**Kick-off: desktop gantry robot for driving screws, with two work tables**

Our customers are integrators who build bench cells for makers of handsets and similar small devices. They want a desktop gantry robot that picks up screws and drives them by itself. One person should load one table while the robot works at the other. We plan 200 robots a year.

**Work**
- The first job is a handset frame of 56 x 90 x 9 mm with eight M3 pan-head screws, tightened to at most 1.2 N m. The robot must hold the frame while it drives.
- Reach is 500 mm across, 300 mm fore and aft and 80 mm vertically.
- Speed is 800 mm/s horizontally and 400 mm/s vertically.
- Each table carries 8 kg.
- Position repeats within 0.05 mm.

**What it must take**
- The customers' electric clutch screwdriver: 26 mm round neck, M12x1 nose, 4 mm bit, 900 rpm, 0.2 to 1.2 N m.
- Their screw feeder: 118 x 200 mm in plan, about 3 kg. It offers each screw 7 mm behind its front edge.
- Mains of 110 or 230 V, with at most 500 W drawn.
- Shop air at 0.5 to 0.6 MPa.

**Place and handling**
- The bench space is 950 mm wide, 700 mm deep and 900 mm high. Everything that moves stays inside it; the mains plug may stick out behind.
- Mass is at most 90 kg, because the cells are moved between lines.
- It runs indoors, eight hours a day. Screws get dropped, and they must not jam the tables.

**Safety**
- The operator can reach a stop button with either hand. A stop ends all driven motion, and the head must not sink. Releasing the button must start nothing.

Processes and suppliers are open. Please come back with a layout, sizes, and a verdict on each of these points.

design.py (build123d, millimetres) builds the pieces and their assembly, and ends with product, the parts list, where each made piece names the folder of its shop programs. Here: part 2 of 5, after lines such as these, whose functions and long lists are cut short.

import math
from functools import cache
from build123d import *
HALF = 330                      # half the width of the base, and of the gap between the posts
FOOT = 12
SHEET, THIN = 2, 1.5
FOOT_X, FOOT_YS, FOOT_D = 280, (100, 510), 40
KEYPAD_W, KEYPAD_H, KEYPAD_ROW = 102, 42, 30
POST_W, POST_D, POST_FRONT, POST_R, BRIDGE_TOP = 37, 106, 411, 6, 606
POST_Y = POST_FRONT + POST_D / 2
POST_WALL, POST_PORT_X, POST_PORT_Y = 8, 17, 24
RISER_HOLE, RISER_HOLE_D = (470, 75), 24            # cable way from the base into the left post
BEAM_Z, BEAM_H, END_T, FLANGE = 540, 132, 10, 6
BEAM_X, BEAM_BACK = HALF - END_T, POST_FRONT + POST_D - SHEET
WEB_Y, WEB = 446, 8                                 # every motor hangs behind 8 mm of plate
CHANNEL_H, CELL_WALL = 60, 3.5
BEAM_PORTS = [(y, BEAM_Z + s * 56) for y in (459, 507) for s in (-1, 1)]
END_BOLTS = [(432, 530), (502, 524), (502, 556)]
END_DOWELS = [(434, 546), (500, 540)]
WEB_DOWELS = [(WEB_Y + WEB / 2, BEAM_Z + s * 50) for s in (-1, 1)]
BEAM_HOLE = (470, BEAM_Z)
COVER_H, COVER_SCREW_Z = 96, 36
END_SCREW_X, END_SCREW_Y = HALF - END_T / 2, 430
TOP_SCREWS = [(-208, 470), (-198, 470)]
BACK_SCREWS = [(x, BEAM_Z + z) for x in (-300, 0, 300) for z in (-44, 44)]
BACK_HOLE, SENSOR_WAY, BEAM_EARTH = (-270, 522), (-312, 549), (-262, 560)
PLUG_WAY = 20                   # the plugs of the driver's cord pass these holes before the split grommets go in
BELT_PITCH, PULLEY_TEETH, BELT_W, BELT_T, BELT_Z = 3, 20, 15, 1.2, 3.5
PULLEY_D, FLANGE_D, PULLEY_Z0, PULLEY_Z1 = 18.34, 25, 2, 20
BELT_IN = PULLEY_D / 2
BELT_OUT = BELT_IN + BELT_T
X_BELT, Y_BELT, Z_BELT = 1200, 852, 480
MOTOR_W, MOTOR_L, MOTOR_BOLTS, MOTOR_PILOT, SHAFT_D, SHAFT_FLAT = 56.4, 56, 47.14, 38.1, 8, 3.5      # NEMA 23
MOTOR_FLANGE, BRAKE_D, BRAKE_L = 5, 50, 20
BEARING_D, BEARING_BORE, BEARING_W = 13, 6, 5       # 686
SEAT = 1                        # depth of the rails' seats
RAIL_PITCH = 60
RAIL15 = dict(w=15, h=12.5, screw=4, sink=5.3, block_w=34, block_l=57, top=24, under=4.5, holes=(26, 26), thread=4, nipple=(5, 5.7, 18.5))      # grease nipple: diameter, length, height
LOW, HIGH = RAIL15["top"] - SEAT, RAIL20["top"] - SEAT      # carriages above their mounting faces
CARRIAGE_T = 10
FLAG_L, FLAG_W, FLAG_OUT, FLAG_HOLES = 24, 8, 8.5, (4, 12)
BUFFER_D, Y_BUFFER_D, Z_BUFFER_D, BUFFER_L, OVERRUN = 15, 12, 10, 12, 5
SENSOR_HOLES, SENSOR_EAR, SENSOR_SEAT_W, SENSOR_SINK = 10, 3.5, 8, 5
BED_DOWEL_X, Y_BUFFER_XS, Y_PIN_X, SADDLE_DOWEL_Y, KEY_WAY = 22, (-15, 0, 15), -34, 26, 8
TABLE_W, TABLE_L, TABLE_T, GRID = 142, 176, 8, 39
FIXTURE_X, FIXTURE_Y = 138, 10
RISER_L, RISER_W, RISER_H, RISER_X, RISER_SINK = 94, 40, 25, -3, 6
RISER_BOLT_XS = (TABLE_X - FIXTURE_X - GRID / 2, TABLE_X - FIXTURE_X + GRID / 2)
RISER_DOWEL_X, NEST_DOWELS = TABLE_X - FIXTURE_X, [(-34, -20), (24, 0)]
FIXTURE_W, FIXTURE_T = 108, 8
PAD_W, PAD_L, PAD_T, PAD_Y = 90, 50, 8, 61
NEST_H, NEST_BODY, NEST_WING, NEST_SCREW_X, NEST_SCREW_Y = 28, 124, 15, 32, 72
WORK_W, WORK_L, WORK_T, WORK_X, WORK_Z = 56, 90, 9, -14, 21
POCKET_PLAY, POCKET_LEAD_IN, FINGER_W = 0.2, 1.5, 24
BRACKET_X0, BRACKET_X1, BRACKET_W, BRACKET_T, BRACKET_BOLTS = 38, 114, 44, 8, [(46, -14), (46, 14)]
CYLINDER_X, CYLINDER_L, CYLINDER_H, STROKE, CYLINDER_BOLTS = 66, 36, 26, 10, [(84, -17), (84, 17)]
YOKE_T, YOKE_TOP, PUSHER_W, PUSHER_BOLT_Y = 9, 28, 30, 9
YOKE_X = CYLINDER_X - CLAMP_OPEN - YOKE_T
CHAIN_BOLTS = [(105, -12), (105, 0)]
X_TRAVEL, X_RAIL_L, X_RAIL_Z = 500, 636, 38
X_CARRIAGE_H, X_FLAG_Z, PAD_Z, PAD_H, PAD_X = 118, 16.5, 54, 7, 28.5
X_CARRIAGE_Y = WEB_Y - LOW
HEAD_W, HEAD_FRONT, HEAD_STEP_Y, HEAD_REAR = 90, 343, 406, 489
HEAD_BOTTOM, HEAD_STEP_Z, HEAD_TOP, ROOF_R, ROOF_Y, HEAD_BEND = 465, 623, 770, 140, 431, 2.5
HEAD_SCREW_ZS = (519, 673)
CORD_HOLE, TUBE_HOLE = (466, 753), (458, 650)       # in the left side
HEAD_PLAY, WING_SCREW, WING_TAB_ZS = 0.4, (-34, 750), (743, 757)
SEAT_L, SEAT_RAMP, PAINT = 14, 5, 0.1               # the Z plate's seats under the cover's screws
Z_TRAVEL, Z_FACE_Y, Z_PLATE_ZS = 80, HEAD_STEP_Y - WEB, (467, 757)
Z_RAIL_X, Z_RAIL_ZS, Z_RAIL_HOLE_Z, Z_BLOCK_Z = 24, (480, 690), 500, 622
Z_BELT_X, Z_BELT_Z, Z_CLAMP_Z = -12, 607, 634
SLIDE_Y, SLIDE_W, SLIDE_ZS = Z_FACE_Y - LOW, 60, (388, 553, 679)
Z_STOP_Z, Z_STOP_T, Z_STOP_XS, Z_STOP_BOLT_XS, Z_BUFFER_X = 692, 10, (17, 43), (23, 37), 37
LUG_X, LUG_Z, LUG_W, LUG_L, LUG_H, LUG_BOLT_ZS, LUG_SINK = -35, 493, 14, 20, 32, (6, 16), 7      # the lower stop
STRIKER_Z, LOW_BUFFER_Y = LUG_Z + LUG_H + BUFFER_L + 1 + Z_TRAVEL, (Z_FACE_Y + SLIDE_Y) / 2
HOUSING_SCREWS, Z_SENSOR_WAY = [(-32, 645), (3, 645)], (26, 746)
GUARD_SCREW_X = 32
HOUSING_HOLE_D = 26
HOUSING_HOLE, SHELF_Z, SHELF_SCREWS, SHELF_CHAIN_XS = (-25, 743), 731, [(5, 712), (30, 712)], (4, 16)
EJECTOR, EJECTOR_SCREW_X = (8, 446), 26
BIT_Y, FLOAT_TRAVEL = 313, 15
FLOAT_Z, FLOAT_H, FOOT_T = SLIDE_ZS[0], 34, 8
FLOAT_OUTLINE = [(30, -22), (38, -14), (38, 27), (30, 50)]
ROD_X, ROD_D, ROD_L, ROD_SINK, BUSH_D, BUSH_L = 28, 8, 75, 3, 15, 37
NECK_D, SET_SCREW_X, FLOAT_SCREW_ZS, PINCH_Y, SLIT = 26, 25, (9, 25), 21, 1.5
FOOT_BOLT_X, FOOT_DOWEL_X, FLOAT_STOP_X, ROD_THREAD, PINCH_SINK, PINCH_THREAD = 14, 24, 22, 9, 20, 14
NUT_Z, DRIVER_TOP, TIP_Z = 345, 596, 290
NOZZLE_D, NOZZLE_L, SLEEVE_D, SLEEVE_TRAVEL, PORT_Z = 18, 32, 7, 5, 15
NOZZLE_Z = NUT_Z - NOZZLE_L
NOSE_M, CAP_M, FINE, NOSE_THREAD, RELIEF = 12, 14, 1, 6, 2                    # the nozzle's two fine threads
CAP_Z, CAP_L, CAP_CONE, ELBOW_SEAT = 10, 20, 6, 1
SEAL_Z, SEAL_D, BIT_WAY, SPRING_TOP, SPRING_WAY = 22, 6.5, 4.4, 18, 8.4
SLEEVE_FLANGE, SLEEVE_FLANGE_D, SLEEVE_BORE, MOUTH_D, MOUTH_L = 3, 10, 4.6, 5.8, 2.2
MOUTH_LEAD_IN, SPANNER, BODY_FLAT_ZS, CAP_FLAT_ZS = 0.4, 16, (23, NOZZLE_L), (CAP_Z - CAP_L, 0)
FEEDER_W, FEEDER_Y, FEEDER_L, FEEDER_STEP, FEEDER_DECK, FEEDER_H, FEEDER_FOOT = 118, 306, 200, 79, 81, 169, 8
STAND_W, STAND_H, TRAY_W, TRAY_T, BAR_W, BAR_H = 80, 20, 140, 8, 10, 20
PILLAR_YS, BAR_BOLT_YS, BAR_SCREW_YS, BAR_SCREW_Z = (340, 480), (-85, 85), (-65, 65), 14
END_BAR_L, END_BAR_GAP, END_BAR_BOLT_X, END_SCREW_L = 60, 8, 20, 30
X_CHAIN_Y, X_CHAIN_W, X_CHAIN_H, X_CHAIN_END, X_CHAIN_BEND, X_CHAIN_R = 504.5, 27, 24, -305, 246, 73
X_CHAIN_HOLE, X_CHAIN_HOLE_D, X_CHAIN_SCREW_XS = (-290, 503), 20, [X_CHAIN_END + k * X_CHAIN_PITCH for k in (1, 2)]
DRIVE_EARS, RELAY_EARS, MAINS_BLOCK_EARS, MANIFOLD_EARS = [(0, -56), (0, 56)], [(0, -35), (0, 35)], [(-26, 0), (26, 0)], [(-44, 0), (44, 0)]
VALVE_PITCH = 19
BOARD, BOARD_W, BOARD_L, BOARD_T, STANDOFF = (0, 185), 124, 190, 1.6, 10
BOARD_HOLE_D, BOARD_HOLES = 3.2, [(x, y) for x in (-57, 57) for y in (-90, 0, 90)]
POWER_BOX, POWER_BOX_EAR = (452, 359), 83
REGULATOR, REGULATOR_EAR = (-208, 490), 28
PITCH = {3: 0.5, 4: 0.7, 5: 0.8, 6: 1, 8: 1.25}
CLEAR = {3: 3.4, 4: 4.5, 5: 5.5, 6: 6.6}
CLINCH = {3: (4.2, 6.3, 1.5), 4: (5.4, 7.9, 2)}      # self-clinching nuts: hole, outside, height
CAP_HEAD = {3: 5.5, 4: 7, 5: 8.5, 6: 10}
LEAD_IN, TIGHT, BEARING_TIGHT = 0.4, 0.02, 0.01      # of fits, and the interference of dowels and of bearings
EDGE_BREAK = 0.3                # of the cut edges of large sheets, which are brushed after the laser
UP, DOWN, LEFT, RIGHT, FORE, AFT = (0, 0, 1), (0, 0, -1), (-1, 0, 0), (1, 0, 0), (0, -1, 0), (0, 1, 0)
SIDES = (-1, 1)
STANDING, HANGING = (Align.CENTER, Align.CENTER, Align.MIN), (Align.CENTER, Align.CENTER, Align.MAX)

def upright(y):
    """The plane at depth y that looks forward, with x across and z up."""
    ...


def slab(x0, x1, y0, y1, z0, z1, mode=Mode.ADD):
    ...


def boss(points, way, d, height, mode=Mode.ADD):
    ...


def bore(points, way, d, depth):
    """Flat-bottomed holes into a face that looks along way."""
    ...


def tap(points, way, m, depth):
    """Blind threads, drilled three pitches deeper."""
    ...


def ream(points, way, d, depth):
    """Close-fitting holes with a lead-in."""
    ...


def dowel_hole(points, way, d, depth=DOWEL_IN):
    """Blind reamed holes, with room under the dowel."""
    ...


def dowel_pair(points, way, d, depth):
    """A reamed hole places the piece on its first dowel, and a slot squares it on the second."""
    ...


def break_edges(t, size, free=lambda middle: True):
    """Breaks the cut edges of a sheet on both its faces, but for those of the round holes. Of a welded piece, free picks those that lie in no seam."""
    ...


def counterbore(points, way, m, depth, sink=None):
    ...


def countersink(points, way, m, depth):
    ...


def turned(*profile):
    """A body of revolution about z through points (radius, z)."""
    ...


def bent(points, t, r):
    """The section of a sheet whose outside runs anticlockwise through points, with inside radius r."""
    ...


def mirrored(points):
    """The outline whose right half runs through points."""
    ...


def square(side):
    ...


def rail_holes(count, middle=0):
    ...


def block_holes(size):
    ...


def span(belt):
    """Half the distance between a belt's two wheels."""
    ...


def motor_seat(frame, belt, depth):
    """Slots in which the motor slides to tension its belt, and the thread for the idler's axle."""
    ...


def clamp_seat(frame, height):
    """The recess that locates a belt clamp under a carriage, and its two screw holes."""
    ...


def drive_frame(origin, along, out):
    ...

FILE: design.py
def beam_section():
    """The extrusion, in y and z: a web for the rails, two closed cells behind it, and between them a channel for motor and cables."""
    cell_y0, cell_y1, cell_z0, cell_z1 = WEB_Y + WEB, BEAM_BACK - FLANGE, CHANNEL_H / 2 + CELL_WALL, BEAM_H / 2 - FLANGE
    with BuildSketch() as section:
        with Locations(((POST_FRONT + BEAM_BACK) / 2, 0)):
            RectangleRounded(BEAM_BACK - POST_FRONT, BEAM_H, 1)
        with Locations((WEB_Y - 30, 0)):
            RectangleRounded(60, BEAM_H - 2 * FLANGE, 2, mode=Mode.SUBTRACT)
        with Locations((cell_y0 + 40, 0)):
            RectangleRounded(80, CHANNEL_H, 1, mode=Mode.SUBTRACT)
        with Locations(*[((cell_y0 + cell_y1) / 2, s * (cell_z0 + cell_z1) / 2) for s in SIDES]):
            RectangleRounded(cell_y1 - cell_y0, cell_z1 - cell_z0, 1, mode=Mode.SUBTRACT)
        with Locations(*[(y, z - BEAM_Z) for y, z in BEAM_PORTS]):
            RectangleRounded(12, 11, 3)
            Circle((5 - PITCH[5]) / 2, mode=Mode.SUBTRACT)
    return section.sketch


X_DRIVE = drive_frame((0, WEB_Y, 0), LEFT, FORE)


def make_beam():
    top = BEAM_H / 2
    with BuildPart() as beam:
        extrude(Plane.YZ * beam_section(), BEAM_X, both=True)
        for s in SIDES:
            slab(-BEAM_X, BEAM_X, WEB_Y, WEB_Y + SEAT, s * X_RAIL_Z - RAIL15["w"] / 2 - 0.025, s * X_RAIL_Z + RAIL15["w"] / 2 + 0.025, Mode.SUBTRACT)
            bore([(s * BEAM_X, y, z - BEAM_Z) for y, z in BEAM_PORTS], (s, 0, 0), 5, 14)
            dowel_hole([(s * BEAM_X, y, z - BEAM_Z) for y, z in WEB_DOWELS], (s, 0, 0), 4 - TIGHT)
        motor_seat(X_DRIVE, X_BELT, WEB)
        bore([(x, WEB_Y, s * X_RAIL_Z) for x in rail_holes(11) for s in SIDES], FORE, 4, WEB)
        bore([(SENSOR_WAY[0], WEB_Y, SENSOR_WAY[1] - BEAM_Z)], FORE, 8.5, WEB)
        bore([(BEAM_EARTH[0], WEB_Y, BEAM_EARTH[1] - BEAM_Z)], FORE, 4, WEB)
        bore([(x, BEAM_BACK, z - BEAM_Z) for x, z in BACK_SCREWS + REGULATOR_SCREWS], AFT, 4, FLANGE)
        bore([(x, y, top) for x, y in TOP_SCREWS], UP, 3, FLANGE)
        bore([(x, X_CHAIN_Y - 7, top) for x in X_CHAIN_SCREW_XS], UP, 3, FLANGE)
        bore([(*X_CHAIN_HOLE, top)], UP, X_CHAIN_HOLE_D, top)
    return beam.part


REGULATOR_SCREWS = [(REGULATOR[0] + s * REGULATOR_EAR, BEAM_Z - 44) for s in SIDES]
X_SENSOR_Y, X_BUFFER_Y, X_PIN_Z = X_CARRIAGE_Y + THIN / 2 + 1, POST_FRONT + BUFFER_D / 2 + 1, BEAM_Z - 16


def make_end_plate(side):
    """Screwed to the beam's ports from outside, and to the post from inside. It sits on two dowels of each; the post's carry the beam while it is screwed on."""
    with BuildPart() as plate:
        slab(0, side * END_T, POST_FRONT, BEAM_BACK, -BEAM_H / 2, BEAM_H / 2)
        inside, inward = (lambda points: [(0, y, z - BEAM_Z) for y, z in points]), (-side, 0, 0)
        counterbore([(side * END_T, y, z - BEAM_Z) for y, z in BEAM_PORTS], (side, 0, 0), 5, END_T)
        counterbore(inside(END_BOLTS), inward, 6, END_T)
        dowel_pair([(side * END_T, y, z - BEAM_Z) for y, z in END_DOWELS], (side, 0, 0), 5, END_T)
        dowel_pair(inside(WEB_DOWELS), inward, 4, END_T)
        bore(inside([(X_BUFFER_Y, BEAM_Z), (X_BUFFER_Y, X_PIN_Z)]), inward, 4, END_T)
        if side < 0:
            with BuildSketch(Plane.YZ):
                with Locations((X_SENSOR_Y - 5, X_FLAG_Z)):
                    SlotOverall(46, SENSOR_SEAT_W)
            extrude(amount=-SENSOR_SINK, mode=Mode.SUBTRACT)
            bore(inside([BEAM_HOLE]), inward, RISER_HOLE_D, END_T)
            bore(inside([(X_SENSOR_Y + s * SENSOR_HOLES, BEAM_Z + X_FLAG_Z) for s in SIDES]), inward, 3, END_T)
        tap([(side * END_T / 2, POST_FRONT, s * COVER_SCREW_Z) for s in SIDES], FORE, 4, 10)
        tap([(side * END_T / 2, END_SCREW_Y, BEAM_H / 2)], UP, 4, 10)
    return plate.part


TOP_COVER_SCREWS = [(s * (HALF + POST_PORT_X), POST_Y + k * POST_PORT_Y) for s in SIDES for k in SIDES] + [(s * END_SCREW_X, END_SCREW_Y) for s in SIDES]


def make_top_cover(edge=EDGE_BREAK):
    with BuildPart() as cover:
        with BuildSketch():
            with Locations((0, POST_Y)):
                RectangleRounded(2 * (HALF + POST_W), POST_D, POST_R)
            for d, points in ((4.8, TOP_COVER_SCREWS), (3.6, TOP_SCREWS + [(x, X_CHAIN_Y - 7) for x in X_CHAIN_SCREW_XS]), (X_CHAIN_HOLE_D, [X_CHAIN_HOLE])):
                with Locations(*points):
                    Circle(d / 2, mode=Mode.SUBTRACT)
        extrude(amount=SHEET)
        break_edges(SHEET, edge)
    return cover.part


def make_front_cover(edge=EDGE_BREAK):
    with BuildPart() as cover:
        with BuildSketch(Plane.XZ):
            RectangleRounded(2 * HALF, COVER_H, 1)
            with GridLocations(2 * END_SCREW_X, 2 * COVER_SCREW_Z, 2, 2):
                Circle(2.4, mode=Mode.SUBTRACT)
        extrude(amount=SHEET)
        break_edges(SHEET, edge)
    return cover.part


def make_back_cover(edge=EDGE_BREAK):
    with BuildPart() as cover:
        with BuildSketch(Plane.XZ):
            RectangleRounded(2 * HALF - 1, BEAM_H - 1, 1)
            with Locations(*[(x, z - BEAM_Z) for x, z in BACK_SCREWS + REGULATOR_SCREWS]):
                Circle(2.4, mode=Mode.SUBTRACT)
            with Locations((BACK_HOLE[0], BACK_HOLE[1] - BEAM_Z)):
                Circle(PLUG_WAY / 2, mode=Mode.SUBTRACT)
        extrude(amount=-SHEET)
        break_edges(SHEET, edge)
    return cover.part


X_BLOCK_SCREWS = [(s * RAIL15["block_l"] / 2 + u, k * X_RAIL_Z + v) for s in SIDES for k in SIDES for u, v in block_holes(RAIL15)]
PAD_SCREWS = [(s * PAD_X, k * PAD_Z) for s in SIDES for k in SIDES]


def make_x_carriage():
    # Its six pads reach through the slots above and below the front cover
    length = 2 * RAIL15["block_l"]
    with BuildPart() as carriage:
        with BuildSketch(Plane.XZ):
            RectangleRounded(length, X_CARRIAGE_H, 2)
        extrude(amount=CARRIAGE_T)
        with BuildSketch(Plane.XZ.offset(CARRIAGE_T)):
            with GridLocations(PAD_X, 2 * PAD_Z, 3, 2):
                RectangleRounded(14, 9, 2)
        extrude(amount=PAD_H)
        clamp_seat(drive_frame((0, LOW, 0), LEFT, FORE), LOW)
        counterbore([(x, -CARRIAGE_T, z) for x, z in X_BLOCK_SCREWS], FORE, 4, CARRIAGE_T)
        tap([(x, -CARRIAGE_T - PAD_H, z) for x, z in PAD_SCREWS], FORE, 4, 11)
        ream([(0, -CARRIAGE_T - PAD_H, s * PAD_Z) for s in SIDES], FORE, 4 - TIGHT, CARRIAGE_T + PAD_H)
        bore([(x - length / 2, 0, X_FLAG_Z) for x in FLAG_HOLES], AFT, 3, CARRIAGE_T)
    return carriage.part


# Head

Z_DRIVE = drive_frame((Z_BELT_X, 0, Z_BELT_Z), DOWN, FORE)
Z_RAIL_HOLES = [Z_RAIL_HOLE_Z + k * RAIL_PITCH for k in range(4)]
HEAD_INNER = HEAD_W / 2 - THIN
Z_PLATE_X, Z_SEAT_X = HEAD_INNER - HEAD_PLAY, HEAD_INNER - PAINT      # the painted cover slides down with play, and up four ramps on to its seats


def make_z_plate():
    with BuildPart() as plate:
        slab(-Z_PLATE_X, Z_PLATE_X, 0, WEB, *Z_PLATE_ZS)
        with BuildSketch(Plane.XZ):
            with Locations(*[(0, z) for z in HEAD_SCREW_ZS]):
                add(mirrored([(Z_PLATE_X, -SEAT_L / 2 - SEAT_RAMP), (Z_SEAT_X, -SEAT_L / 2), (Z_SEAT_X, SEAT_L / 2), (Z_PLATE_X, SEAT_L / 2 + SEAT_RAMP)]))
        extrude(amount=-WEB)
        slab(Z_RAIL_X - RAIL15["w"] / 2 - 0.025, Z_RAIL_X + RAIL15["w"] / 2 + 0.025, 0, SEAT, *Z_PLATE_ZS, Mode.SUBTRACT)
        motor_seat(Z_DRIVE, Z_BELT, WEB)
        front = lambda points: [(x, 0, z) for x, z in points]
        bore(front([(Z_RAIL_X, z) for z in Z_RAIL_HOLES] + [(LUG_X, LUG_Z + z) for z in LUG_BOLT_ZS]), FORE, 4, WEB)
        dowel_pair(front([(0, BEAM_Z + s * PAD_Z) for s in SIDES]), FORE, 4, WEB)
        bore(front([Z_SENSOR_WAY]), FORE, 7, WEB)
        counterbore(front([(x, BEAM_Z + z) for x, z in PAD_SCREWS]), FORE, 4, WEB, 4.2 + SEAT)
        counterbore(front(HOUSING_SCREWS + [WING_SCREW]), FORE, 4, WEB)
        bore(front([(x, Z_STOP_Z + Z_STOP_T / 2) for x in Z_STOP_BOLT_XS]), FORE, CLEAR[4], WEB)
        for s in SIDES:
            tap([(s * Z_SEAT_X, WEB / 2, z) for z in HEAD_SCREW_ZS], (s, 0, 0), 3, 7)
        tap([(s * GUARD_SCREW_X, WEB / 2, Z_PLATE_ZS[0]) for s in SIDES], DOWN, 3, 7)
    return plate.part


Z_SENSOR_Y, Z_BUFFER_Y = SLIDE_Y - CARRIAGE_T - THIN / 2, SLIDE_Y - CARRIAGE_T / 2


def make_z_stop():
    # Carries the upper buffer and the home sensor
    with BuildPart() as stop:
        slab(*Z_STOP_XS, Z_SENSOR_Y - 15 - Z_FACE_Y, 0, 0, Z_STOP_T)
        with BuildSketch():
            with Locations((Z_RAIL_X, Z_SENSOR_Y - 5 - Z_FACE_Y)):
                SlotOverall(46, SENSOR_SEAT_W, rotation=90)
        extrude(amount=SENSOR_SINK, mode=Mode.SUBTRACT)
        bore([(Z_RAIL_X, Z_SENSOR_Y + s * SENSOR_HOLES - Z_FACE_Y, Z_STOP_T) for s in SIDES], UP, 3, Z_STOP_T)
        bore([(Z_BUFFER_X, Z_BUFFER_Y - Z_FACE_Y, Z_STOP_T)], UP, 4, Z_STOP_T)
        tap([(x, 0, Z_STOP_T / 2) for x in Z_STOP_BOLT_XS], AFT, 4, 10)
    return stop.part


def make_z_lug():
    # One stands on the Z plate and carries the lower buffer; the other, on the slide's back, comes down square on it
    with BuildPart() as lug:
        slab(-LUG_W / 2, LUG_W / 2, -LUG_L, 0, 0, LUG_H)
        counterbore([(0, -LUG_L, z) for z in LUG_BOLT_ZS], FORE, 4, LUG_L, LUG_SINK)
        tap([(0, LOW_BUFFER_Y - Z_FACE_Y, LUG_H)], UP, 4, 7)
    return lug.part


Z_BLOCK_SCREWS = [(Z_RAIL_X + v, Z_BLOCK_Z + s * RAIL15["block_l"] / 2 + u) for s in SIDES for u, v in block_holes(RAIL15)]
FLOAT_STOP_Z = FLOAT_Z + FLOAT_H + FLOAT_TRAVEL + CAP_HEAD[5] / 2


def make_z_slide():
    bottom, step, top = SLIDE_ZS
    x, wide = SLIDE_W / 2, HEAD_INNER - 1
    with BuildPart() as slide:
        with BuildSketch(Plane.XZ) as outline:
            Polygon((-x, bottom), (x, bottom), (x, step), (wide, step), (wide, top), (-wide, top), (-wide, step), (-x, step), align=None)
            fillet([v for v in outline.vertices() if abs(v.Y - step) < 0.1 and abs(v.X) < x + 0.1], 7)
        extrude(amount=CARRIAGE_T)
        clamp_seat(drive_frame((Z_BELT_X, LOW, Z_CLAMP_Z), DOWN, FORE), LOW)
        front = lambda points: [(x, -CARRIAGE_T, z) for x, z in points]
        counterbore(front(Z_BLOCK_SCREWS), FORE, 4, CARRIAGE_T)
        bore(front([(Z_RAIL_X, top - z) for z in FLAG_HOLES]), FORE, 3, CARRIAGE_T)
        bore(front([(LUG_X, STRIKER_Z + z) for z in LUG_BOLT_ZS]), FORE, 4, CARRIAGE_T)
        bore(front([(FLOAT_STOP_X, FLOAT_STOP_Z)]), FORE, 5, CARRIAGE_T)
        tap([(s * FOOT_BOLT_X, -CARRIAGE_T / 2, bottom) for s in SIDES], DOWN, 4, 14)
        dowel_hole([(s * FOOT_DOWEL_X, -CARRIAGE_T / 2, bottom) for s in SIDES], DOWN, 4 - TIGHT)
    return slide.part


def coil(outer, wire, length):
    with BuildPart() as spring:
        Cylinder(outer / 2, length, align=STANDING)
        Cylinder(outer / 2 - wire, length, align=STANDING, mode=Mode.SUBTRACT)
    return spring.part


FLOAT_SPRING = dict(wire=1.2, outer=11, active_coils=10, free_length=38, fitted_length=ROD_L - ROD_SINK - BUSH_L, ends="closed")
# It presses 3.3 to 5.6 N: more than the 2.3 N with which the vacuum lifts the sleeve, and less than the 20 N that the feeder's disc bears.
NOZZLE_SPRING = dict(wire=0.6, outer=8, active_coils=6, free_length=22, fitted_length=15, ends="closed")


def make_spring(size):
    return coil(size["outer"], size["wire"], size["fitted_length"])


ROOF_CENTRE = (ROOF_Y, HEAD_TOP - ROOF_R)
ROOF_ANGLE = math.degrees(math.asin((ROOF_Y - HEAD_FRONT) / ROOF_R))


def on_roof(r, angle):
    return ROOF_CENTRE[0] - r * math.sin(math.radians(angle)), ROOF_CENTRE[1] + r * math.cos(math.radians(angle))


def make_head_cover(edge=EDGE_BREAK):
    """Front and sides of the head. Its roof is TIG welded on and ground flush. No lead passes through it, so it lifts right off."""
    x, under, corner = HEAD_W / 2, ROOF_R - THIN, HEAD_FRONT + HEAD_BEND + THIN
    eaves, start = on_roof(under, ROOF_ANGLE)[1], math.degrees(math.asin((ROOF_Y - corner) / under))
    with BuildPart() as cover:
        extrude(Plane.XY.offset(HEAD_BOTTOM) * bent([(-x, HEAD_REAR), (-x, HEAD_FRONT), (x, HEAD_FRONT), (x, HEAD_REAR)], THIN, HEAD_BEND), HEAD_TOP - HEAD_BOTTOM, dir=UP)
        with BuildSketch(Plane.YZ):
            with BuildLine():
                Polyline(on_roof(under, start), (corner, eaves), (HEAD_FRONT - 1, eaves), (HEAD_FRONT - 1, HEAD_BOTTOM), (HEAD_STEP_Y, HEAD_BOTTOM),
                         (HEAD_STEP_Y, HEAD_STEP_Z), (HEAD_REAR, HEAD_STEP_Z), (HEAD_REAR, HEAD_TOP - THIN), on_roof(under, 0))
                ThreePointArc(on_roof(under, 0), on_roof(under, start / 2), on_roof(under, start))
            make_face()
        extrude(amount=HEAD_W, both=True, mode=Mode.INTERSECT)
        for s in SIDES:
            bore([(s * x, HEAD_STEP_Y - WEB / 2, z) for z in HEAD_SCREW_ZS], (s, 0, 0), 3.6, THIN)
        slab(-HEAD_W, 0, HEAD_STEP_Y - HEAD_PLAY, HEAD_REAR, HEAD_STEP_Z, HEAD_TOP, Mode.SUBTRACT)      # the wing stands here
        break_edges(THIN, edge, lambda middle: middle.Z < eaves - 1)
    return cover.part


def make_head_wing():
    # The left side of the box over the beam. Welded to the housing and screwed to the Z plate by its tab, it braces the wall that carries the chain
    x, top, bend_y = -HEAD_W / 2, HEAD_TOP - THIN - HEAD_PLAY, HEAD_STEP_Y + 2 * THIN
    start = math.degrees(math.asin((ROOF_Y - HEAD_STEP_Y) / (ROOF_R - THIN - HEAD_PLAY)))
    eaves = lambda share: on_roof(ROOF_R - THIN - HEAD_PLAY, start * share)
    with BuildPart() as wing:
        with BuildSketch(Plane.YZ.offset(x)):
            with BuildLine():
                Polyline(eaves(1), (HEAD_STEP_Y, HEAD_STEP_Z), (HEAD_REAR, HEAD_STEP_Z), (HEAD_REAR, top), eaves(0))
                ThreePointArc(eaves(0), eaves(0.5), eaves(1))
            make_face()
        extrude(amount=THIN)
        slab(x, x + THIN, HEAD_STEP_Y, bend_y + THIN, WING_TAB_ZS[0] - THIN, WING_TAB_ZS[1] + THIN, Mode.SUBTRACT)
        extrude(Plane.XY.offset(WING_TAB_ZS[0]) * bent([(x, bend_y + 2 * THIN), (x, HEAD_STEP_Y), (WING_SCREW[0] + 7, HEAD_STEP_Y)], THIN, THIN), WING_TAB_ZS[1] - WING_TAB_ZS[0], dir=UP)
        bore([(WING_SCREW[0], HEAD_STEP_Y, WING_SCREW[1])], FORE, CLINCH[4][0], THIN)
        bore([(x, *CORD_HOLE)], LEFT, PLUG_WAY, THIN)
        bore([(x, *TUBE_HOLE)], LEFT, 10, THIN)
    return wing.part


def make_head_roof():
    with BuildPart() as roof:
        with BuildSketch(Plane.YZ):
            with BuildLine():
                for r in (ROOF_R, ROOF_R - THIN):
                    ThreePointArc(on_roof(r, 0), on_roof(r, ROOF_ANGLE / 2), on_roof(r, ROOF_ANGLE))
                Line(on_roof(ROOF_R, ROOF_ANGLE), on_roof(ROOF_R - THIN, ROOF_ANGLE))
                Polyline(on_roof(ROOF_R, 0), (HEAD_REAR, HEAD_TOP), (HEAD_REAR, HEAD_TOP - THIN), on_roof(ROOF_R - THIN, 0))
            make_face()
        extrude(amount=HEAD_W / 2, both=True)
    return roof.part


def make_head_housing():
    """Floor and back of the box over the beam."""
    with BuildPart() as housing:
        section = bent([(HEAD_STEP_Y, HEAD_STEP_Z + 32), (HEAD_STEP_Y, HEAD_STEP_Z), (HEAD_REAR, HEAD_STEP_Z), (HEAD_REAR, HEAD_TOP - 2)], THIN, THIN)
        extrude(Plane.YZ.offset(-HEAD_INNER) * section, HEAD_INNER + Z_PLATE_X, dir=RIGHT)
        bore([(x, HEAD_STEP_Y, z) for x, z in HOUSING_SCREWS], FORE, CLINCH[4][0], THIN)
        bore([(HOUSING_HOLE[0], HEAD_REAR, HOUSING_HOLE[1])], AFT, HOUSING_HOLE_D, THIN)
        bore([(x, HEAD_REAR, z) for x, z in SHELF_SCREWS], AFT, CLINCH[3][0], THIN)
        bore([(EJECTOR[0] + s * EJECTOR_SCREW_X, EJECTOR[1], HEAD_STEP_Z) for s in SIDES], DOWN, CLINCH[3][0], THIN)
    return housing.part


def make_head_guard():
    # Shuts the head's underside round the slide
    with BuildPart() as guard:
        with BuildSketch():
            with Locations((0, (HEAD_FRONT + THIN + 0.5 + HEAD_STEP_Y) / 2)):
                RectangleRounded(2 * HEAD_INNER - 1, HEAD_STEP_Y - HEAD_FRONT - THIN - 0.5, HEAD_BEND)
            with Locations((0, SLIDE_Y - 7)):
                RectangleRounded(SLIDE_W + 17, CARRIAGE_T + 8, 1, mode=Mode.SUBTRACT)
            with Locations(*[(s * GUARD_SCREW_X, Z_FACE_Y + WEB / 2) for s in SIDES]):
                Circle(CLEAR[3] / 2, mode=Mode.SUBTRACT)
        extrude(amount=-THIN)
    return guard.part


def make_chain_shelf():
    # Carries the moving end of the X chain
    with BuildPart() as shelf:
        extrude(Plane.YZ.offset(-5) * bent([(X_CHAIN_Y + X_CHAIN_W / 2, SHELF_Z), (HEAD_REAR, SHELF_Z), (HEAD_REAR, SHELF_Z - 28)], SHEET, SHEET), 45, dir=RIGHT)
        bore([(x, HEAD_REAR, z) for x, z in SHELF_SCREWS], FORE, 3.6, SHEET)
        bore([(x, X_CHAIN_Y + 7, SHELF_Z) for x in SHELF_CHAIN_XS], UP, CLINCH[3][0], SHEET)
    return shelf.part


# Float and nozzle

def make_float_foot():
    with BuildPart() as foot:
        extrude(mirrored(FLOAT_OUTLINE[:-1] + [(SLIDE_W / 2, SLIDE_Y - BIT_Y + 3)]), FOOT_T, dir=DOWN)
        bore([(0, 0, 0)], UP, NECK_D + 4, FOOT_T)
        ream([(s * ROD_X, 0, 0) for s in SIDES], UP, ROD_D, ROD_SINK)
        countersink([(s * ROD_X, 0, -FOOT_T) for s in SIDES], DOWN, 4, FOOT_T)
        counterbore([(s * FOOT_BOLT_X, SLIDE_Y - CARRIAGE_T / 2 - BIT_Y, -FOOT_T) for s in SIDES], DOWN, 4, FOOT_T)
        dowel_pair([(s * FOOT_DOWEL_X, SLIDE_Y - CARRIAGE_T / 2 - BIT_Y, 0) for s in SIDES], UP, 4, FOOT_T)
    return foot.part


def make_float_block():
    """Two screws across its slit draw it shut on the driver's neck; four set screws hold the ball bushings."""
    front, side, back = FLOAT_OUTLINE[0][1], FLOAT_OUTLINE[1][0], FLOAT_OUTLINE[-1][1]
    with BuildPart() as block:
        extrude(mirrored(FLOAT_OUTLINE), FLOAT_H, dir=UP)
        ream([(0, 0, FLOAT_H)], UP, NECK_D, FLOAT_H)
        ream([(s * ROD_X, 0, FLOAT_H) for s in SIDES], UP, BUSH_D, FLOAT_H)
        slab(-SLIT / 2, SLIT / 2, 0, back, 0, FLOAT_H, Mode.SUBTRACT)
        bore([(s * SET_SCREW_X, front, z) for s in SIDES for z in FLOAT_SCREW_ZS], FORE, 5, -front - 3)
        counterbore([(-side, PINCH_Y, z) for z in FLOAT_SCREW_ZS], LEFT, 5, side, PINCH_SINK)
        tap([(0, PINCH_Y, z) for z in FLOAT_SCREW_ZS], LEFT, 5, PINCH_THREAD)
    return block.part


def make_float_rod():
    with BuildPart() as rod:
        Cylinder((ROD_D - 0.01) / 2, ROD_L, align=STANDING)
        chamfer(rod.edges().filter_by(GeomType.CIRCLE), LEAD_IN)
        tap([(0, 0, 0)], DOWN, 4, ROD_THREAD)
        tap([(0, 0, ROD_L)], UP, 4, ROD_THREAD)
    return rod.part

def spanner_flats(z0, z1):
    for s in SIDES:
        slab(s * SPANNER / 2, s * NOZZLE_D, -NOZZLE_D, NOZZLE_D, z0, z1, Mode.SUBTRACT)


def make_nozzle_body():
    """Screws on the driver's M12x1 nose. An O-ring seals the bit above the vacuum port. The driver is turned in its clamp until the port looks forward."""
    r, thread, core, stop = NOZZLE_D / 2, CAP_M / 2, (NOSE_M - FINE) / 2, SLEEVE_FLANGE + SLEEVE_TRAVEL
    with BuildPart() as body:
        turned((SLEEVE_FLANGE_D / 2, 0), (thread - 0.6, 0), (thread, 0.6), (thread, CAP_Z - RELIEF), (thread - 0.7, CAP_Z - RELIEF), (thread - 0.7, CAP_Z), (r, CAP_Z),
               (r, NOZZLE_L - 0.5), (r - 0.5, NOZZLE_L), (NOSE_M / 2, NOZZLE_L), (NOSE_M / 2, NOZZLE_L - NOSE_THREAD), (core, NOZZLE_L - NOSE_THREAD),
               (core, SEAL_Z + 1), (SEAL_D / 2, SEAL_Z + 1), (SEAL_D / 2, SEAL_Z - 1), (BIT_WAY / 2, SEAL_Z - 1), (BIT_WAY / 2, SPRING_TOP), (SPRING_WAY / 2, SPRING_TOP),
               (SPRING_WAY / 2, stop), (SLEEVE_FLANGE_D / 2, stop))
        slab(-r, r, -r, ELBOW_SEAT - r, CAP_Z, SEAL_Z, Mode.SUBTRACT)      # seat of the elbow
        bore([(0, -r, PORT_Z)], FORE, 5, r)
        spanner_flats(*BODY_FLAT_ZS)
    return body.part


def make_nozzle_cap():
    r, guide, thread, tip = NOZZLE_D / 2, SLEEVE_D / 2, CAP_M / 2, CAP_Z - CAP_L
    with BuildPart() as cap:
        turned((guide, tip), (guide + 1, tip), (r, tip + CAP_CONE), (r, CAP_Z - 0.5), (r - 0.5, CAP_Z), (thread, CAP_Z), (thread, RELIEF), (thread + 0.2, RELIEF), (thread + 0.2, 0), (guide, 0))
        spanner_flats(*CAP_FLAT_ZS)
    return cap.part


def make_pickup_sleeve():
    """Its mouth takes the head of an ISO 7045 M3 pan screw, which a 30 degree lead-in finds from 0.5 mm aside."""
    r, flange, tip = (SLEEVE_D - 0.05) / 2, (SLEEVE_FLANGE_D - 0.1) / 2, TIP_Z - NOZZLE_Z
    with BuildPart() as sleeve:
        turned((MOUTH_D / 2 + MOUTH_LEAD_IN, tip), (r, tip), (r, 0), (flange, 0), (flange, SLEEVE_FLANGE), (SLEEVE_BORE / 2, SLEEVE_FLANGE), (SLEEVE_BORE / 2, tip + MOUTH_L),
               (MOUTH_D / 2, tip + MOUTH_L), (MOUTH_D / 2, tip + MOUTH_LEAD_IN / math.tan(math.radians(30))))
    return sleeve.part


# Fixtures

def make_riser():
    with BuildPart() as riser:
        with BuildSketch():
            with Locations((RISER_X, 0)):
                RectangleRounded(RISER_L, RISER_W, 3)
        extrude(amount=RISER_H)
        bore([(x, 0, RISER_H) for x in RISER_BOLT_XS], UP, CLEAR[5], RISER_H)
        ream([(RISER_DOWEL_X, 0, RISER_H)], UP, 5 - TIGHT, RISER_H)      # one dowel runs from the table to the fixture plate
    return riser.part


def make_fixture_plate():
    """Drilled for the risers both ways round, so that it serves either table."""
    with BuildPart() as plate:
        with BuildSketch():
            RectangleRounded(FIXTURE_W, TABLE_L, 8)
        extrude(amount=-FIXTURE_T)
        counterbore([(x, s * (GRID + k * FIXTURE_Y), 0) for x in RISER_BOLT_XS for s in SIDES for k in SIDES], UP, 5, FIXTURE_T, RISER_SINK)
        for k in SIDES:
            dowel_pair([(RISER_DOWEL_X, s * GRID + k * FIXTURE_Y, -FIXTURE_T) for s in SIDES], DOWN, 5, FIXTURE_T)
        ream([(x, y, 0) for x, y in NEST_DOWELS], UP, 4 - TIGHT, FIXTURE_T)
        bore([(x, y, 0) for x, y in BRACKET_BOLTS] + [(s * NEST_SCREW_X, k * NEST_SCREW_Y, 0) for s in SIDES for k in SIDES], UP, 4, FIXTURE_T)
        bore([(s * (FIXTURE_W / 2 - 4.5), -s * (52 + 8 * k), 0) for s in SIDES for k in range(4)], UP, 3, FIXTURE_T)
    return plate.part


def make_nest_pad():
    with BuildPart() as pad:
        with BuildSketch():
            RectangleRounded(PAD_W, PAD_L, 2)
        extrude(amount=PAD_T)
        bore([(s * NEST_SCREW_X, NEST_SCREW_Y - PAD_Y, PAD_T) for s in SIDES], UP, CLEAR[4], PAD_T)
    return pad.part


def nest_pocket(more=0.0):
    with BuildSketch() as pocket:
        with Locations((WORK_X + 1, 0)):
            RectangleRounded(WORK_W + 2 + 2 * more, WORK_L + POCKET_PLAY + 2 * more, 6 + more)
    return pocket.sketch


def make_nest(lead_in=POCKET_LEAD_IN):
    """The pusher presses the work against the inner wall of its pocket. A chamfer leads the work in, and fingers take it out by its ends."""
    inboard, keel = 2 - FIXTURE_W / 2, PAD_Y - PAD_L / 2 - 0.5
    with BuildPart() as nest:
        with BuildSketch(Plane.XY.offset(PAD_T)):
            RectangleRounded(PAD_W - 2, 2 * (PAD_Y + PAD_L / 2 - 2), 2)
        extrude(amount=NEST_WING - PAD_T)
        with BuildSketch(Plane.XY.offset(PAD_T)) as body:
            Rectangle(PAD_W - 2, NEST_BODY)
            with Locations((inboard + 10, 0)):
                Rectangle(20, 2 * keel)
            fillet([v for v in body.vertices() if abs(v.X + PAD_W / 2 - 1) < 0.1 and abs(v.Y) < keel + 0.1], 5.5)
        extrude(amount=NEST_H - PAD_T)
        slab(inboard, BRACKET_X0 - 2, -keel, keel, 0, PAD_T)
        if lead_in:
            loft([Pos(0, 0, NEST_H - lead_in) * nest_pocket(), Pos(0, 0, NEST_H) * nest_pocket(lead_in)], ruled=True, mode=Mode.SUBTRACT)
        with BuildSketch(Plane.XY.offset(WORK_Z)):
            add(nest_pocket())
            with Locations((WORK_X + WORK_W, 0)):
                Rectangle(WORK_W + 20, PUSHER_W + 2)
            with Locations((WORK_X, 0)):
                Rectangle(FINGER_W, NEST_BODY + 2)
        extrude(amount=NEST_H, mode=Mode.SUBTRACT)
        dowel_pair([(x, y, 0) for x, y in NEST_DOWELS], DOWN, 4, WORK_Z)
        counterbore([(s * NEST_SCREW_X, k * NEST_SCREW_Y, NEST_WING) for s in SIDES for k in SIDES], UP, 4, NEST_WING - PAD_T, 3)
    return nest.part


def make_cylinder_bracket():
    with BuildPart() as bracket:
        with BuildSketch():
            with Locations(((BRACKET_X0 + BRACKET_X1) / 2, 0)):
                RectangleRounded(BRACKET_X1 - BRACKET_X0, BRACKET_W, 2)
        extrude(amount=BRACKET_T)
        counterbore([(x, y, BRACKET_T) for x, y in BRACKET_BOLTS], UP, 4, BRACKET_T)
        bore([(x, y, BRACKET_T) for x, y in CYLINDER_BOLTS], UP, 3, BRACKET_T)
        bore([(x, s * y, BRACKET_T) for x, y in CHAIN_BOLTS for s in (SIDES if y else [1])], UP, CLEAR[3], BRACKET_T)
    return bracket.part


def make_pusher():
    nose = WORK_X + WORK_W / 2
    with BuildPart() as pusher:
        slab(nose, YOKE_X + YOKE_T, -PUSHER_W / 2, PUSHER_W / 2, WORK_Z + 1, YOKE_TOP + 6)
        slab(YOKE_X, YOKE_X + YOKE_T, -PUSHER_W / 2, PUSHER_W / 2, WORK_Z + 1, YOKE_TOP, Mode.SUBTRACT)
        bore([(YOKE_X + YOKE_T / 2, s * PUSHER_BOLT_Y, YOKE_TOP + 6) for s in SIDES], UP, CLEAR[3], 6)
    return pusher.part


# Feeder stand

def stand_section():
    """20 x 80 slot profile."""
    slot = [(-3, 10.1), (-3, 8.2), (-5.5, 8.2), (-5.5, 7.3), (-2.1, 3.9), (2.1, 3.9), (5.5, 7.3), (5.5, 8.2), (3, 8.2), (3, 10.1)]
    with BuildSketch() as section:
        RectangleRounded(STAND_W, STAND_H, 1.5)
        for x, turns in ((-30, (0, 90, 180)), (-10, (0, 180)), (10, (0, 180)), (30, (0, 180, 270))):
            with Locations((x, 0)):
                Circle(2.1, mode=Mode.SUBTRACT)
                for turn in turns:
                    Polygon(*slot[::-1], align=None, rotation=turn, mode=Mode.SUBTRACT)
        with GridLocations(20, 1, 3, 1):
            Polygon((6.1, -2.1), (6.1, 2.1), (2.7, 5.5), (2.7, 8.2), (-2.7, 8.2), (-2.7, 5.5), (-6.1, 2.1), (-6.1, -2.1), (-2.7, -5.5), (-2.7, -8.2), (2.7, -8.2), (2.7, -5.5), align=None, mode=Mode.SUBTRACT)
    return section.sketch


FEEDER_MID = FEEDER_Y + FEEDER_L / 2
END_BAR_Y = FEEDER_Y + FEEDER_L + END_BAR_GAP + BAR_W / 2


def make_feeder_stand():
    with BuildPart() as stand:
        extrude(Plane.XZ * stand_section(), FEEDER_L / 2, both=True)
        bore([(0, y - FEEDER_MID, STAND_H / 2) for y in PILLAR_YS], UP, 5.3, STAND_H)
    return stand.part


def make_feeder_tray():
    with BuildPart() as tray:
        with BuildSketch():
            with Locations((0, (END_BAR_GAP + BAR_W) / 2)):
                RectangleRounded(TRAY_W, FEEDER_L + 4 + END_BAR_GAP + BAR_W, 2)
        extrude(amount=-TRAY_T)
        countersink([(0, y - FEEDER_MID, 0) for y in PILLAR_YS], UP, 5, TRAY_T)
        bore([(s * (TRAY_W - BAR_W) / 2, y, 0) for s in SIDES for y in BAR_BOLT_YS], UP, CLEAR[4], TRAY_T)
        bore([(s * END_BAR_BOLT_X, END_BAR_Y - FEEDER_MID, 0) for s in SIDES], UP, CLEAR[4], TRAY_T)
    return tray.part


def make_feeder_bar():
    """Its set screws hold the feeder; across the robot, the pick-up point is taught."""
    with BuildPart() as bar:
        Box(BAR_W, FEEDER_L + 4, BAR_H, align=STANDING)
        bore([(BAR_W / 2, y, BAR_SCREW_Z) for y in BAR_SCREW_YS], RIGHT, 5, BAR_W)
        tap([(0, y, 0) for y in BAR_BOLT_YS], DOWN, 4, 10)
    return bar.part


def make_feeder_stop():
    # The head can't move fore and aft: this bar's screw sets the pick-up point under the bit, its nut locks it, and the feeder is put back against it
    with BuildPart() as bar:
        Box(END_BAR_L, BAR_W, BAR_H, align=STANDING)
        bore([(0, BAR_W / 2, BAR_SCREW_Z)], AFT, 5, BAR_W)
        tap([(s * END_BAR_BOLT_X, 0, 0) for s in SIDES], DOWN, 4, 10)
    return bar.part


def make_motion_board():
    with BuildPart() as board:
        with BuildSketch():
            Rectangle(BOARD_W, BOARD_L)
            with Locations(*BOARD_HOLES):
                Circle(BOARD_HOLE_D / 2, mode=Mode.SUBTRACT)
        extrude(amount=BOARD_T)
    return board.part


# Bought parts, to their catalogue sizes

@cache
def make_screw(name):
    """ISO 4762 cap, ISO 7380 button, ISO 10642 countersunk, ISO 7045 pan and ISO 4026 set screws."""
    kind, size = name.split(" M")
    m, length = map(float, size.split("x"))
    r = m / 2
    shank = [(0, -length), (r - 0.12 * m, -length), (r, 0.12 * m - length)]
    head, top = {"ISO4762": ([(r, 0), (CAP_HEAD[m] / 2, 0), (CAP_HEAD[m] / 2, 0.9 * m), (0.45 * CAP_HEAD[m], m)], m),
                 "ISO7380": ([(r, 0), (0.95 * m, 0), (0.95 * m, 0.08 * m), (0.8 * m, 0.3 * m), (0.4 * m, 0.55 * m)], 0.55 * m),
                 "ISO7045": ([(r, 0), (0.93 * m, 0), (0.93 * m, 0.35 * m), (0.53 * m, 0.8 * m)], 0.8 * m),
                 "ISO10642": ([(r, -0.62 * m), (1.12 * m, 0)], 0), "ISO4026": ([(r, 0)], 0)}[kind]
    with BuildPart() as screw:
        turned(*shank, *head, (0, top))
        with BuildSketch(Plane.XY.offset(top)):
            RegularPolygon(m * (0.45 if kind == "ISO4762" else 0.3), 6)
        extrude(amount=-0.45 * m, mode=Mode.SUBTRACT)
    return screw.part


def make_round(*profile):
    with BuildPart() as part:
        turned(*profile)
    return part.part


def make_ring(inside, outside, z0, z1):
    return make_round((inside / 2, z0), (outside / 2, z0), (outside / 2, z1), (inside / 2, z1))


def make_dowel(d, length):
    return make_round((0, 0), (0.4 * d, 0), (d / 2, 0.1 * d), (d / 2, length - 0.1 * d), (0.4 * d, length), (0, length))


def make_clinch_nut(m):
    shank, outside, height = CLINCH[m]
    return make_round((m / 2, -0.9), (shank / 2, -0.9), (shank / 2, 0), (outside / 2, 0), (outside / 2, height), (m / 2, height))


def make_e_clip():
    with BuildPart() as clip:
        Cylinder(4.5, 0.7, align=STANDING)
        Cylinder(2, 0.7, align=STANDING, mode=Mode.SUBTRACT)
        slab(0, 5, -1.7, 1.7, 0, 0.7, Mode.SUBTRACT)
    return clip.part


def make_o_ring():
    with BuildPart() as ring:
        Torus(2.75, 0.75)
    return ring.part


def make_hex(across, height, hole=0, stud=(0, 0)):
    with BuildPart() as nut:
        with BuildSketch():
            RegularPolygon(across / 2, 6, major_radius=False)
        extrude(amount=height)
        if hole:
            bore([(0, 0, height)], UP, hole, height - (2 if stud[0] else 0))
        if stud[0]:
            boss([(0, 0, 0)], DOWN, *stud)
    return nut.part


def make_foot():
    return make_round((0, -FOOT), (FOOT_D / 2 - 3, -FOOT), (FOOT_D / 2, 0), (4, 0), (4, 10), (0, 10))


def make_buffer(d):
    return make_round((0, -6), (2, -6), (2, 0), (d / 2, 0), (d / 2, BUFFER_L - 1), (d / 2 - 1, BUFFER_L), (0, BUFFER_L))


def make_grommet(wall, hole=10, way=6):
    r = hole / 2
    return make_round((way / 2, 1.5), (r + 2, 1.5), (r + 2, 0), (r, 0), (r, -wall), (r + 1.5, -wall), (r + 1.5, -wall - 1.2), (way / 2, -wall - 1.2))


def make_blanking_plug():
    r = KEY_WAY / 2
    return make_round((0, 0.8), (r + 1, 0.8), (r + 1.5, 0), (r, 0), (r, -SHEET), (r + 0.4, -SHEET), (r - 0.5, -SHEET - 2), (0, -SHEET - 2))


def rail_section(size, play=0.0):
    w, h = size["w"] / 2 + play, size["h"] + play
    half = [(w, 0), (w, 0.45 * h), (w - 1.5, 0.55 * h), (w - 1.5, 0.7 * h), (w, 0.8 * h), (w, h)]
    with BuildSketch(Plane.YZ) as section:
        Polygon(*half, *[(-y, z) for y, z in reversed(half)], align=None)
    return section.sketch


def make_rail(size, length, holes):
    with BuildPart() as rail:
        extrude(rail_section(size), length / 2, both=True)
        bore([(x, 0, size["h"]) for x in holes], UP, CLEAR[size["screw"]], size["h"])
        bore([(x, 0, size["h"]) for x in holes], UP, {4: 7.5, 5: 9.5}[size["screw"]], size["sink"])
    return rail.part


def make_block(size):
    x, y = size["block_l"] / 2, size["block_w"] / 2
    with BuildPart() as block:
        slab(9 - x, x - 9, -y, y, size["under"], size["top"])
        slab(0.1 - x, x - 0.1, 0.5 - y, y - 0.5, size["under"], size["top"] - 3)      # end caps and wipers
        extrude(rail_section(size, 0.05), x, both=True, mode=Mode.SUBTRACT)
        bore([(u, v, size["top"]) for u, v in block_holes(size)], UP, size["thread"], 7)
        boss([(x - 0.1, 0, size["nipple"][2])], RIGHT, *size["nipple"][:2])
    return block.part


def make_motor(brake=False):
    w = MOTOR_W / 2
    with BuildPart() as motor:
        with BuildSketch():
            RectangleRounded(MOTOR_W, MOTOR_W, 4)
            with Locations(*square(MOTOR_BOLTS)):
                Circle(2.5, mode=Mode.SUBTRACT)      # tapped M5
        extrude(amount=-MOTOR_FLANGE)
        with BuildSketch(Plane.XY.offset(-MOTOR_FLANGE)):
            Rectangle(MOTOR_W, MOTOR_W)
            with Locations(*square(MOTOR_W)):
                RectangleRounded(19, 19, 3, mode=Mode.SUBTRACT)
        extrude(amount=MOTOR_FLANGE - MOTOR_L)
        boss([(0, 0, 0)], UP, MOTOR_PILOT, 1.6)
        slab(w, w + 6, -8, 8, 2 - MOTOR_L, 12 - MOTOR_L)      # keyed socket
        if brake:
            boss([(0, 0, -MOTOR_L)], DOWN, BRAKE_D, BRAKE_L)
            slab(0, BRAKE_D / 2 + 4, -5, 5, -MOTOR_L - 14, -MOTOR_L - 6)      # the brake's socket
        bore([(0, 0, 1.6)], UP, SHAFT_D + 0.1, 41.7)
    return motor.part


def make_motor_shaft():
    with BuildPart() as shaft:
        boss([(0, 0, -40)], UP, SHAFT_D, 64)
        slab(SHAFT_FLAT, 5, -5, 5, 3, 24, Mode.SUBTRACT)
    return shaft.part


def toothed_wheel():
    with BuildPart() as wheel:
        with BuildSketch(Plane.XY.offset(PULLEY_Z0)):
            Circle(PULLEY_D / 2)
            with PolarLocations(PULLEY_D / 2 - 0.3, PULLEY_TEETH):
                Circle(0.95, mode=Mode.SUBTRACT)
        extrude(amount=PULLEY_Z1 - PULLEY_Z0)
        boss([(0, 0, PULLEY_Z0), (0, 0, PULLEY_Z1 - 1)], UP, FLANGE_D, 1)
    return wheel.part


def make_idler():
    with BuildPart() as idler:
        add(toothed_wheel())
        bore([(0, 0, PULLEY_Z1)], UP, BEARING_D - 2, PULLEY_Z1)
        ream([(0, 0, PULLEY_Z1)], UP, BEARING_D - BEARING_TIGHT, BEARING_W)
        ream([(0, 0, PULLEY_Z0)], DOWN, BEARING_D - BEARING_TIGHT, BEARING_W)
    return idler.part


def make_pulley():
    with BuildPart() as pulley:
        add(toothed_wheel())
        boss([(0, 0, PULLEY_Z0)], DOWN, 18, 8)
        bore([(0, 0, PULLEY_Z1)], UP, SHAFT_D + 0.02, 30)
        bore([(9, 0, -2)], RIGHT, 4, 9)
    return pulley.part


def make_belt(length):
    # Its back only, without the teeth
    with BuildPart() as belt:
        with BuildSketch(Plane.XY.offset(BELT_Z)):
            SlotCenterToCenter(2 * span(length), 2 * BELT_OUT)
            SlotCenterToCenter(2 * span(length), 2 * BELT_IN, mode=Mode.SUBTRACT)
        extrude(amount=BELT_W)
    return belt.part


def make_sensor():
    with BuildPart() as sensor:
        slab(-13.2, 13.2, -3.5, 3.5, 0, SENSOR_EAR)
        slab(-6.7, 6.7, -3.5, 3.5, 3, 12)
        slab(-3, 3, -3.5, 3.5, 3, 12, Mode.SUBTRACT)
        bore([(s * SENSOR_HOLES, 0, SENSOR_EAR) for s in SIDES], UP, 3.2, SENSOR_EAR)
    return sensor.part


def make_driver_shell():
    with BuildPart() as shell:
        with BuildSketch(Plane.XZ):
            with BuildLine():
                Spline((16.5, FLOAT_Z + FLOAT_H + 2), (17.3, 470), (17.8, 510), (19, 545), (17.5, 575), (11.5, DRIVER_TOP))
                Polyline((11.5, DRIVER_TOP), (0, DRIVER_TOP), (0, FLOAT_Z + FLOAT_H + 2), (16.5, FLOAT_Z + FLOAT_H + 2))
            make_face()
        revolve(axis=Axis.Z)
        slab(15, 25, -7, 7, 476, 552, Mode.SUBTRACT)
        slab(-6, 6, -25, -16, 532, 558, Mode.SUBTRACT)
        for z in (470, 572):
            bore([(16, -15, z)], (16, -15, 0), 3.5, 7)      # the shell's screws
        with Locations(*[Rot(0, 0, turn) * Pos(0, -19, z) for turn in (-20, 20) for z in (561, 565)]):
            Box(7, 5, 1.6, mode=Mode.SUBTRACT)      # vents
    return shell.part


def make_driver_hanger():
    with BuildPart() as hanger:
        with BuildLine(upright(-9)) as bow:
            FilletPolyline((-6, DRIVER_TOP), (-6, DRIVER_TOP + 11), (6, DRIVER_TOP + 11), (6, DRIVER_TOP), radius=5)
        with BuildSketch(Plane(origin=bow.line @ 0, z_dir=UP)):
            Circle(1)
        sweep(path=bow.line)
    return hanger.part


def make_driver_lever():
    with BuildPart() as lever:
        with BuildSketch(Plane.XZ) as side:
            Polygon((15, 476), (22, 476), (23, 500), (21.5, 552), (15, 552), align=None)
            fillet([v for v in side.vertices() if v.X > 20 and v.Y != 500], 3)
        extrude(amount=7, both=True)
    return lever.part


def make_box(*extents):
    with BuildPart() as box:
        slab(*extents)
    return box.part


def make_driver_neck():
    top = FLOAT_Z + FLOAT_H
    return make_round((0, FLOAT_Z - FOOT_T), (NECK_D / 2, FLOAT_Z - FOOT_T), (NECK_D / 2, top), (15.5, top), (15.5, top + 2), (0, top + 2))


def make_driver_nose():
    """The fluted torque nut, and the M12x1 nose that takes the nozzle."""
    seal = NOZZLE_Z + SEAL_Z + 1.5
    with BuildPart() as nose:
        turned((2.05, seal), (5.3, seal), (5.3, NUT_Z - 4.5), (6, NUT_Z - 4.5), (6, NUT_Z), (9, NUT_Z), (9, NUT_Z + 7), (12, NUT_Z + 9), (12, FLOAT_Z - FOOT_T),
               (0, FLOAT_Z - FOOT_T), (0, NUT_Z + 25.1), (2.05, NUT_Z + 25.1))
        with Locations((0, 0, NUT_Z + 7)):
            with PolarLocations(12.6, 10):
                Cylinder(1.6, 19, align=STANDING, mode=Mode.SUBTRACT)
    return nose.part


def make_driver_plug():
    z = DRIVER_TOP
    return make_round((2.6, z), (7.5, z), (7.5, z + 8), (5.5, z + 8), (5.5, z + 17), (8.5, z + 17), (8.5, z + 60), (7.5, z + 96), (2.6, z + 96))


def make_bit():
    """4 mm round shank, PH1 tip."""
    tip = TIP_Z + 3
    with BuildPart() as bit:
        turned((0, tip), (0.6, tip), (1.5, tip + 2), (1.5, tip + 32), (2, tip + 34), (2, NUT_Z + 25), (0, NUT_Z + 25))
        with Locations(*[(x, y, tip) for x, y in square(2.6)]):
            Box(2, 2, 4, align=STANDING, mode=Mode.SUBTRACT)
    return bit.part


def make_elbow():
    """M5 push-in elbow for 4 mm tube; its mouth looks along y."""
    with BuildPart() as elbow:
        turned((0, -3), (2.5, -3), (2.5, 0), (4, 0), (4, 3), (4.5, 3), (4.5, 12), (0, 12))
        boss([(0, 0, 7.5)], AFT, 8, 14)
        bore([(0, 0, -3)], DOWN, 2.5, 11.5)
        bore([(0, 14, 7.5)], AFT, 2.5, 15)
    return elbow.part


def make_power_box():
    with BuildPart() as box:
        with BuildSketch(Plane.XY) as plan:
            Rectangle(40, 62, align=(Align.MIN, Align.CENTER))
            chamfer(plan.vertices().group_by(Axis.X)[-1], 7)
        extrude(amount=77, both=True)
        chamfer(box.faces().filter_by(Axis.Z).edges().filter_by(lambda e: e.center().X > 1), 3)
        for s in SIDES:
            slab(11.6, 12.4, s * 30.4, s * 31, -77, 77, Mode.SUBTRACT)      # seam of its two shells
            with Locations((20, s * 31, -4)):
                with Locations(*[(0, 0, 7 * k) for k in range(-9, 10)]):
                    Box(9, 3, 2.5, mode=Mode.SUBTRACT)      # vents
        slab(0, 3, -10, 10, -POWER_BOX_EAR - 6, POWER_BOX_EAR + 6)
        bore([(3, 0, s * POWER_BOX_EAR) for s in SIDES], RIGHT, CLEAR[4], 3)
    return box.part


def make_regulator():
    """Body, gauge, knob and bracket of the filter regulator."""
    with BuildPart() as body:
        slab(-REGULATOR_EAR - 7, REGULATOR_EAR + 7, 0, 2, -4, 16)
        slab(-20, 20, 2, 42, -20, 20)
        boss([(0, 22, 20)], UP, 28, 36)
        boss([(0, 42, 0)], AFT, 38, 16)
        boss([(-20, 30, -8)], LEFT, 13, 10)
        boss([(20, 30, -8)], RIGHT, 13, 22)
        bore([(s * REGULATOR_EAR, 2, 6) for s in SIDES], AFT, CLEAR[4], 2)
    return body.part


def make_square_button():
    with BuildPart() as button:
        with BuildSketch():
            RectangleRounded(17.5, 17.5, 1)
        extrude(amount=5)
        boss([(0, 0, 0)], DOWN, 16, 14)
        slab(-5, 5, -4, 4, -26, -14)
    return button.part


def make_lamp():
    return make_round((0, -32), (6, -32), (6, -14), (8, -14), (8, 0), (10.5, 0), (10.5, 4), (9.5, 4), (9.5, 10), (8, 11.5), (0, 12))


def make_led():
    return make_round((0, -16), (3, -16), (3, -9), (4, -9), (4, 0), (5, 0), (4.5, 2.5), (2.5, 2.5), (1.5, 4.5), (0, 5))


def make_stop_body():
    return make_round((0, -40), (10, -40), (10, -14), (11, -14), (11, 0), (14, 0), (14, 6), (12, 8), (0, 8))


def make_mushroom():
    with BuildPart() as head:
        with BuildSketch(Plane.XZ):
            with BuildLine():
                Polyline((0, 25), (0, 8), (10, 8), (10, 13), (16.5, 14), (16.5, 19))
                ThreePointArc((16.5, 19), (9, 23.4), (0, 25))
            make_face()
        revolve(axis=Axis.Z)
    return head.part


def make_keypad():
    with BuildPart() as keypad:
        with BuildSketch():
            RectangleRounded(KEYPAD_W, KEYPAD_H, 1.5)
        extrude(amount=1.5)
        slab(7 - KEYPAD_W / 2, KEYPAD_W / 2 - 7, 7 - KEYPAD_H / 2, KEYPAD_H / 2 - 7, -12, 0)
        with BuildSketch(Plane.XY.offset(1.5)):
            with Locations((-40, -9), (-29, -9), (-18, -9), (41, 3), (41, -10)):
                RectangleRounded(9, 10, 1.5)
            with Locations((2, 9), (26, 9), (14, 1), (2, -5), (26, -5), (14, -12)):
                RectangleRounded(10, 10, 3)
        extrude(amount=0.8)
    return keypad.part


def make_supply(width, length, ears):
    """Its terminal strip is the step at +y."""
    with BuildPart() as supply:
        slab(-width / 2, width / 2, -length / 2, length / 2, 0, 30)
        slab(3 - width / 2, width / 2 - 3, length / 2 - 14, length / 2, 18, 30, Mode.SUBTRACT)
        slab(-ears[0] - 8, ears[0] + 8, -ears[1] - 6, ears[1] + 6, 0, 2)
        bore([(u * ears[0], v * ears[1], 2) for u in SIDES for v in SIDES], UP, CLEAR[4], 2)
        with Locations((0, -10, 30)):
            with GridLocations(10, 1, 8, 1):
                Box(4, length / 2, 1, align=HANGING, mode=Mode.SUBTRACT)
    return supply.part


def make_stepper_drive():
    with BuildPart() as drive:
        slab(-38, 38, -60, 60, 0, 2)
        slab(-38, 38, -50, 50, 2, 34)
        slab(-48, -38, -46, -18, 8, 21)      # signal plug
        slab(-48, -38, 8, 46, 8, 21)      # supply and motor plug
        bore([(x, y, 2) for x, y in DRIVE_EARS], UP, CLEAR[4], 2)
    return drive.part


def make_relay():
    with BuildPart() as relay:
        slab(-22, 22, -41, 41, 0, 2)
        slab(-22, 22, -29, 29, 2, 38)
        slab(-22, 22, -14, 14, 38, 52)
        bore([(x, y, 2) for x, y in RELAY_EARS], UP, CLEAR[4], 2)
    return relay.part


def make_mains_block():
    with BuildPart() as block:
        slab(-31, 31, -8, 8, 0, 2)
        slab(-20, 20, -16, 16, 0, 20)
        bore([(x, y, 2) for x, y in MAINS_BLOCK_EARS], UP, CLEAR[4], 2)
    return block.part


def make_manifold():
    """From the left: the dump valve, and the valves of the left clamp, the ejector and the right clamp."""
    with BuildPart() as manifold:
        slab(-50, 50, -20, 20, 0, 2)
        slab(-2 * VALVE_PITCH, 2 * VALVE_PITCH, -20, 20, 2, 18)
        with Locations((0, 0, 18)):
            with GridLocations(VALVE_PITCH, 1, 4, 1):
                Box(VALVE_PITCH - 1, 56, 24, align=STANDING)
        bore([(x, y, 2) for x, y in MANIFOLD_EARS], UP, CLEAR[4], 2)
    return manifold.part


def make_ejector():
    with BuildPart() as ejector:
        slab(-EJECTOR_SCREW_X - 4, EJECTOR_SCREW_X + 4, -9, 9, 0, 3)
        slab(-21, 21, -9, 9, 3, 34)
        bore([(s * EJECTOR_SCREW_X, 0, 3) for s in SIDES], UP, CLEAR[3], 3)
    return ejector.part
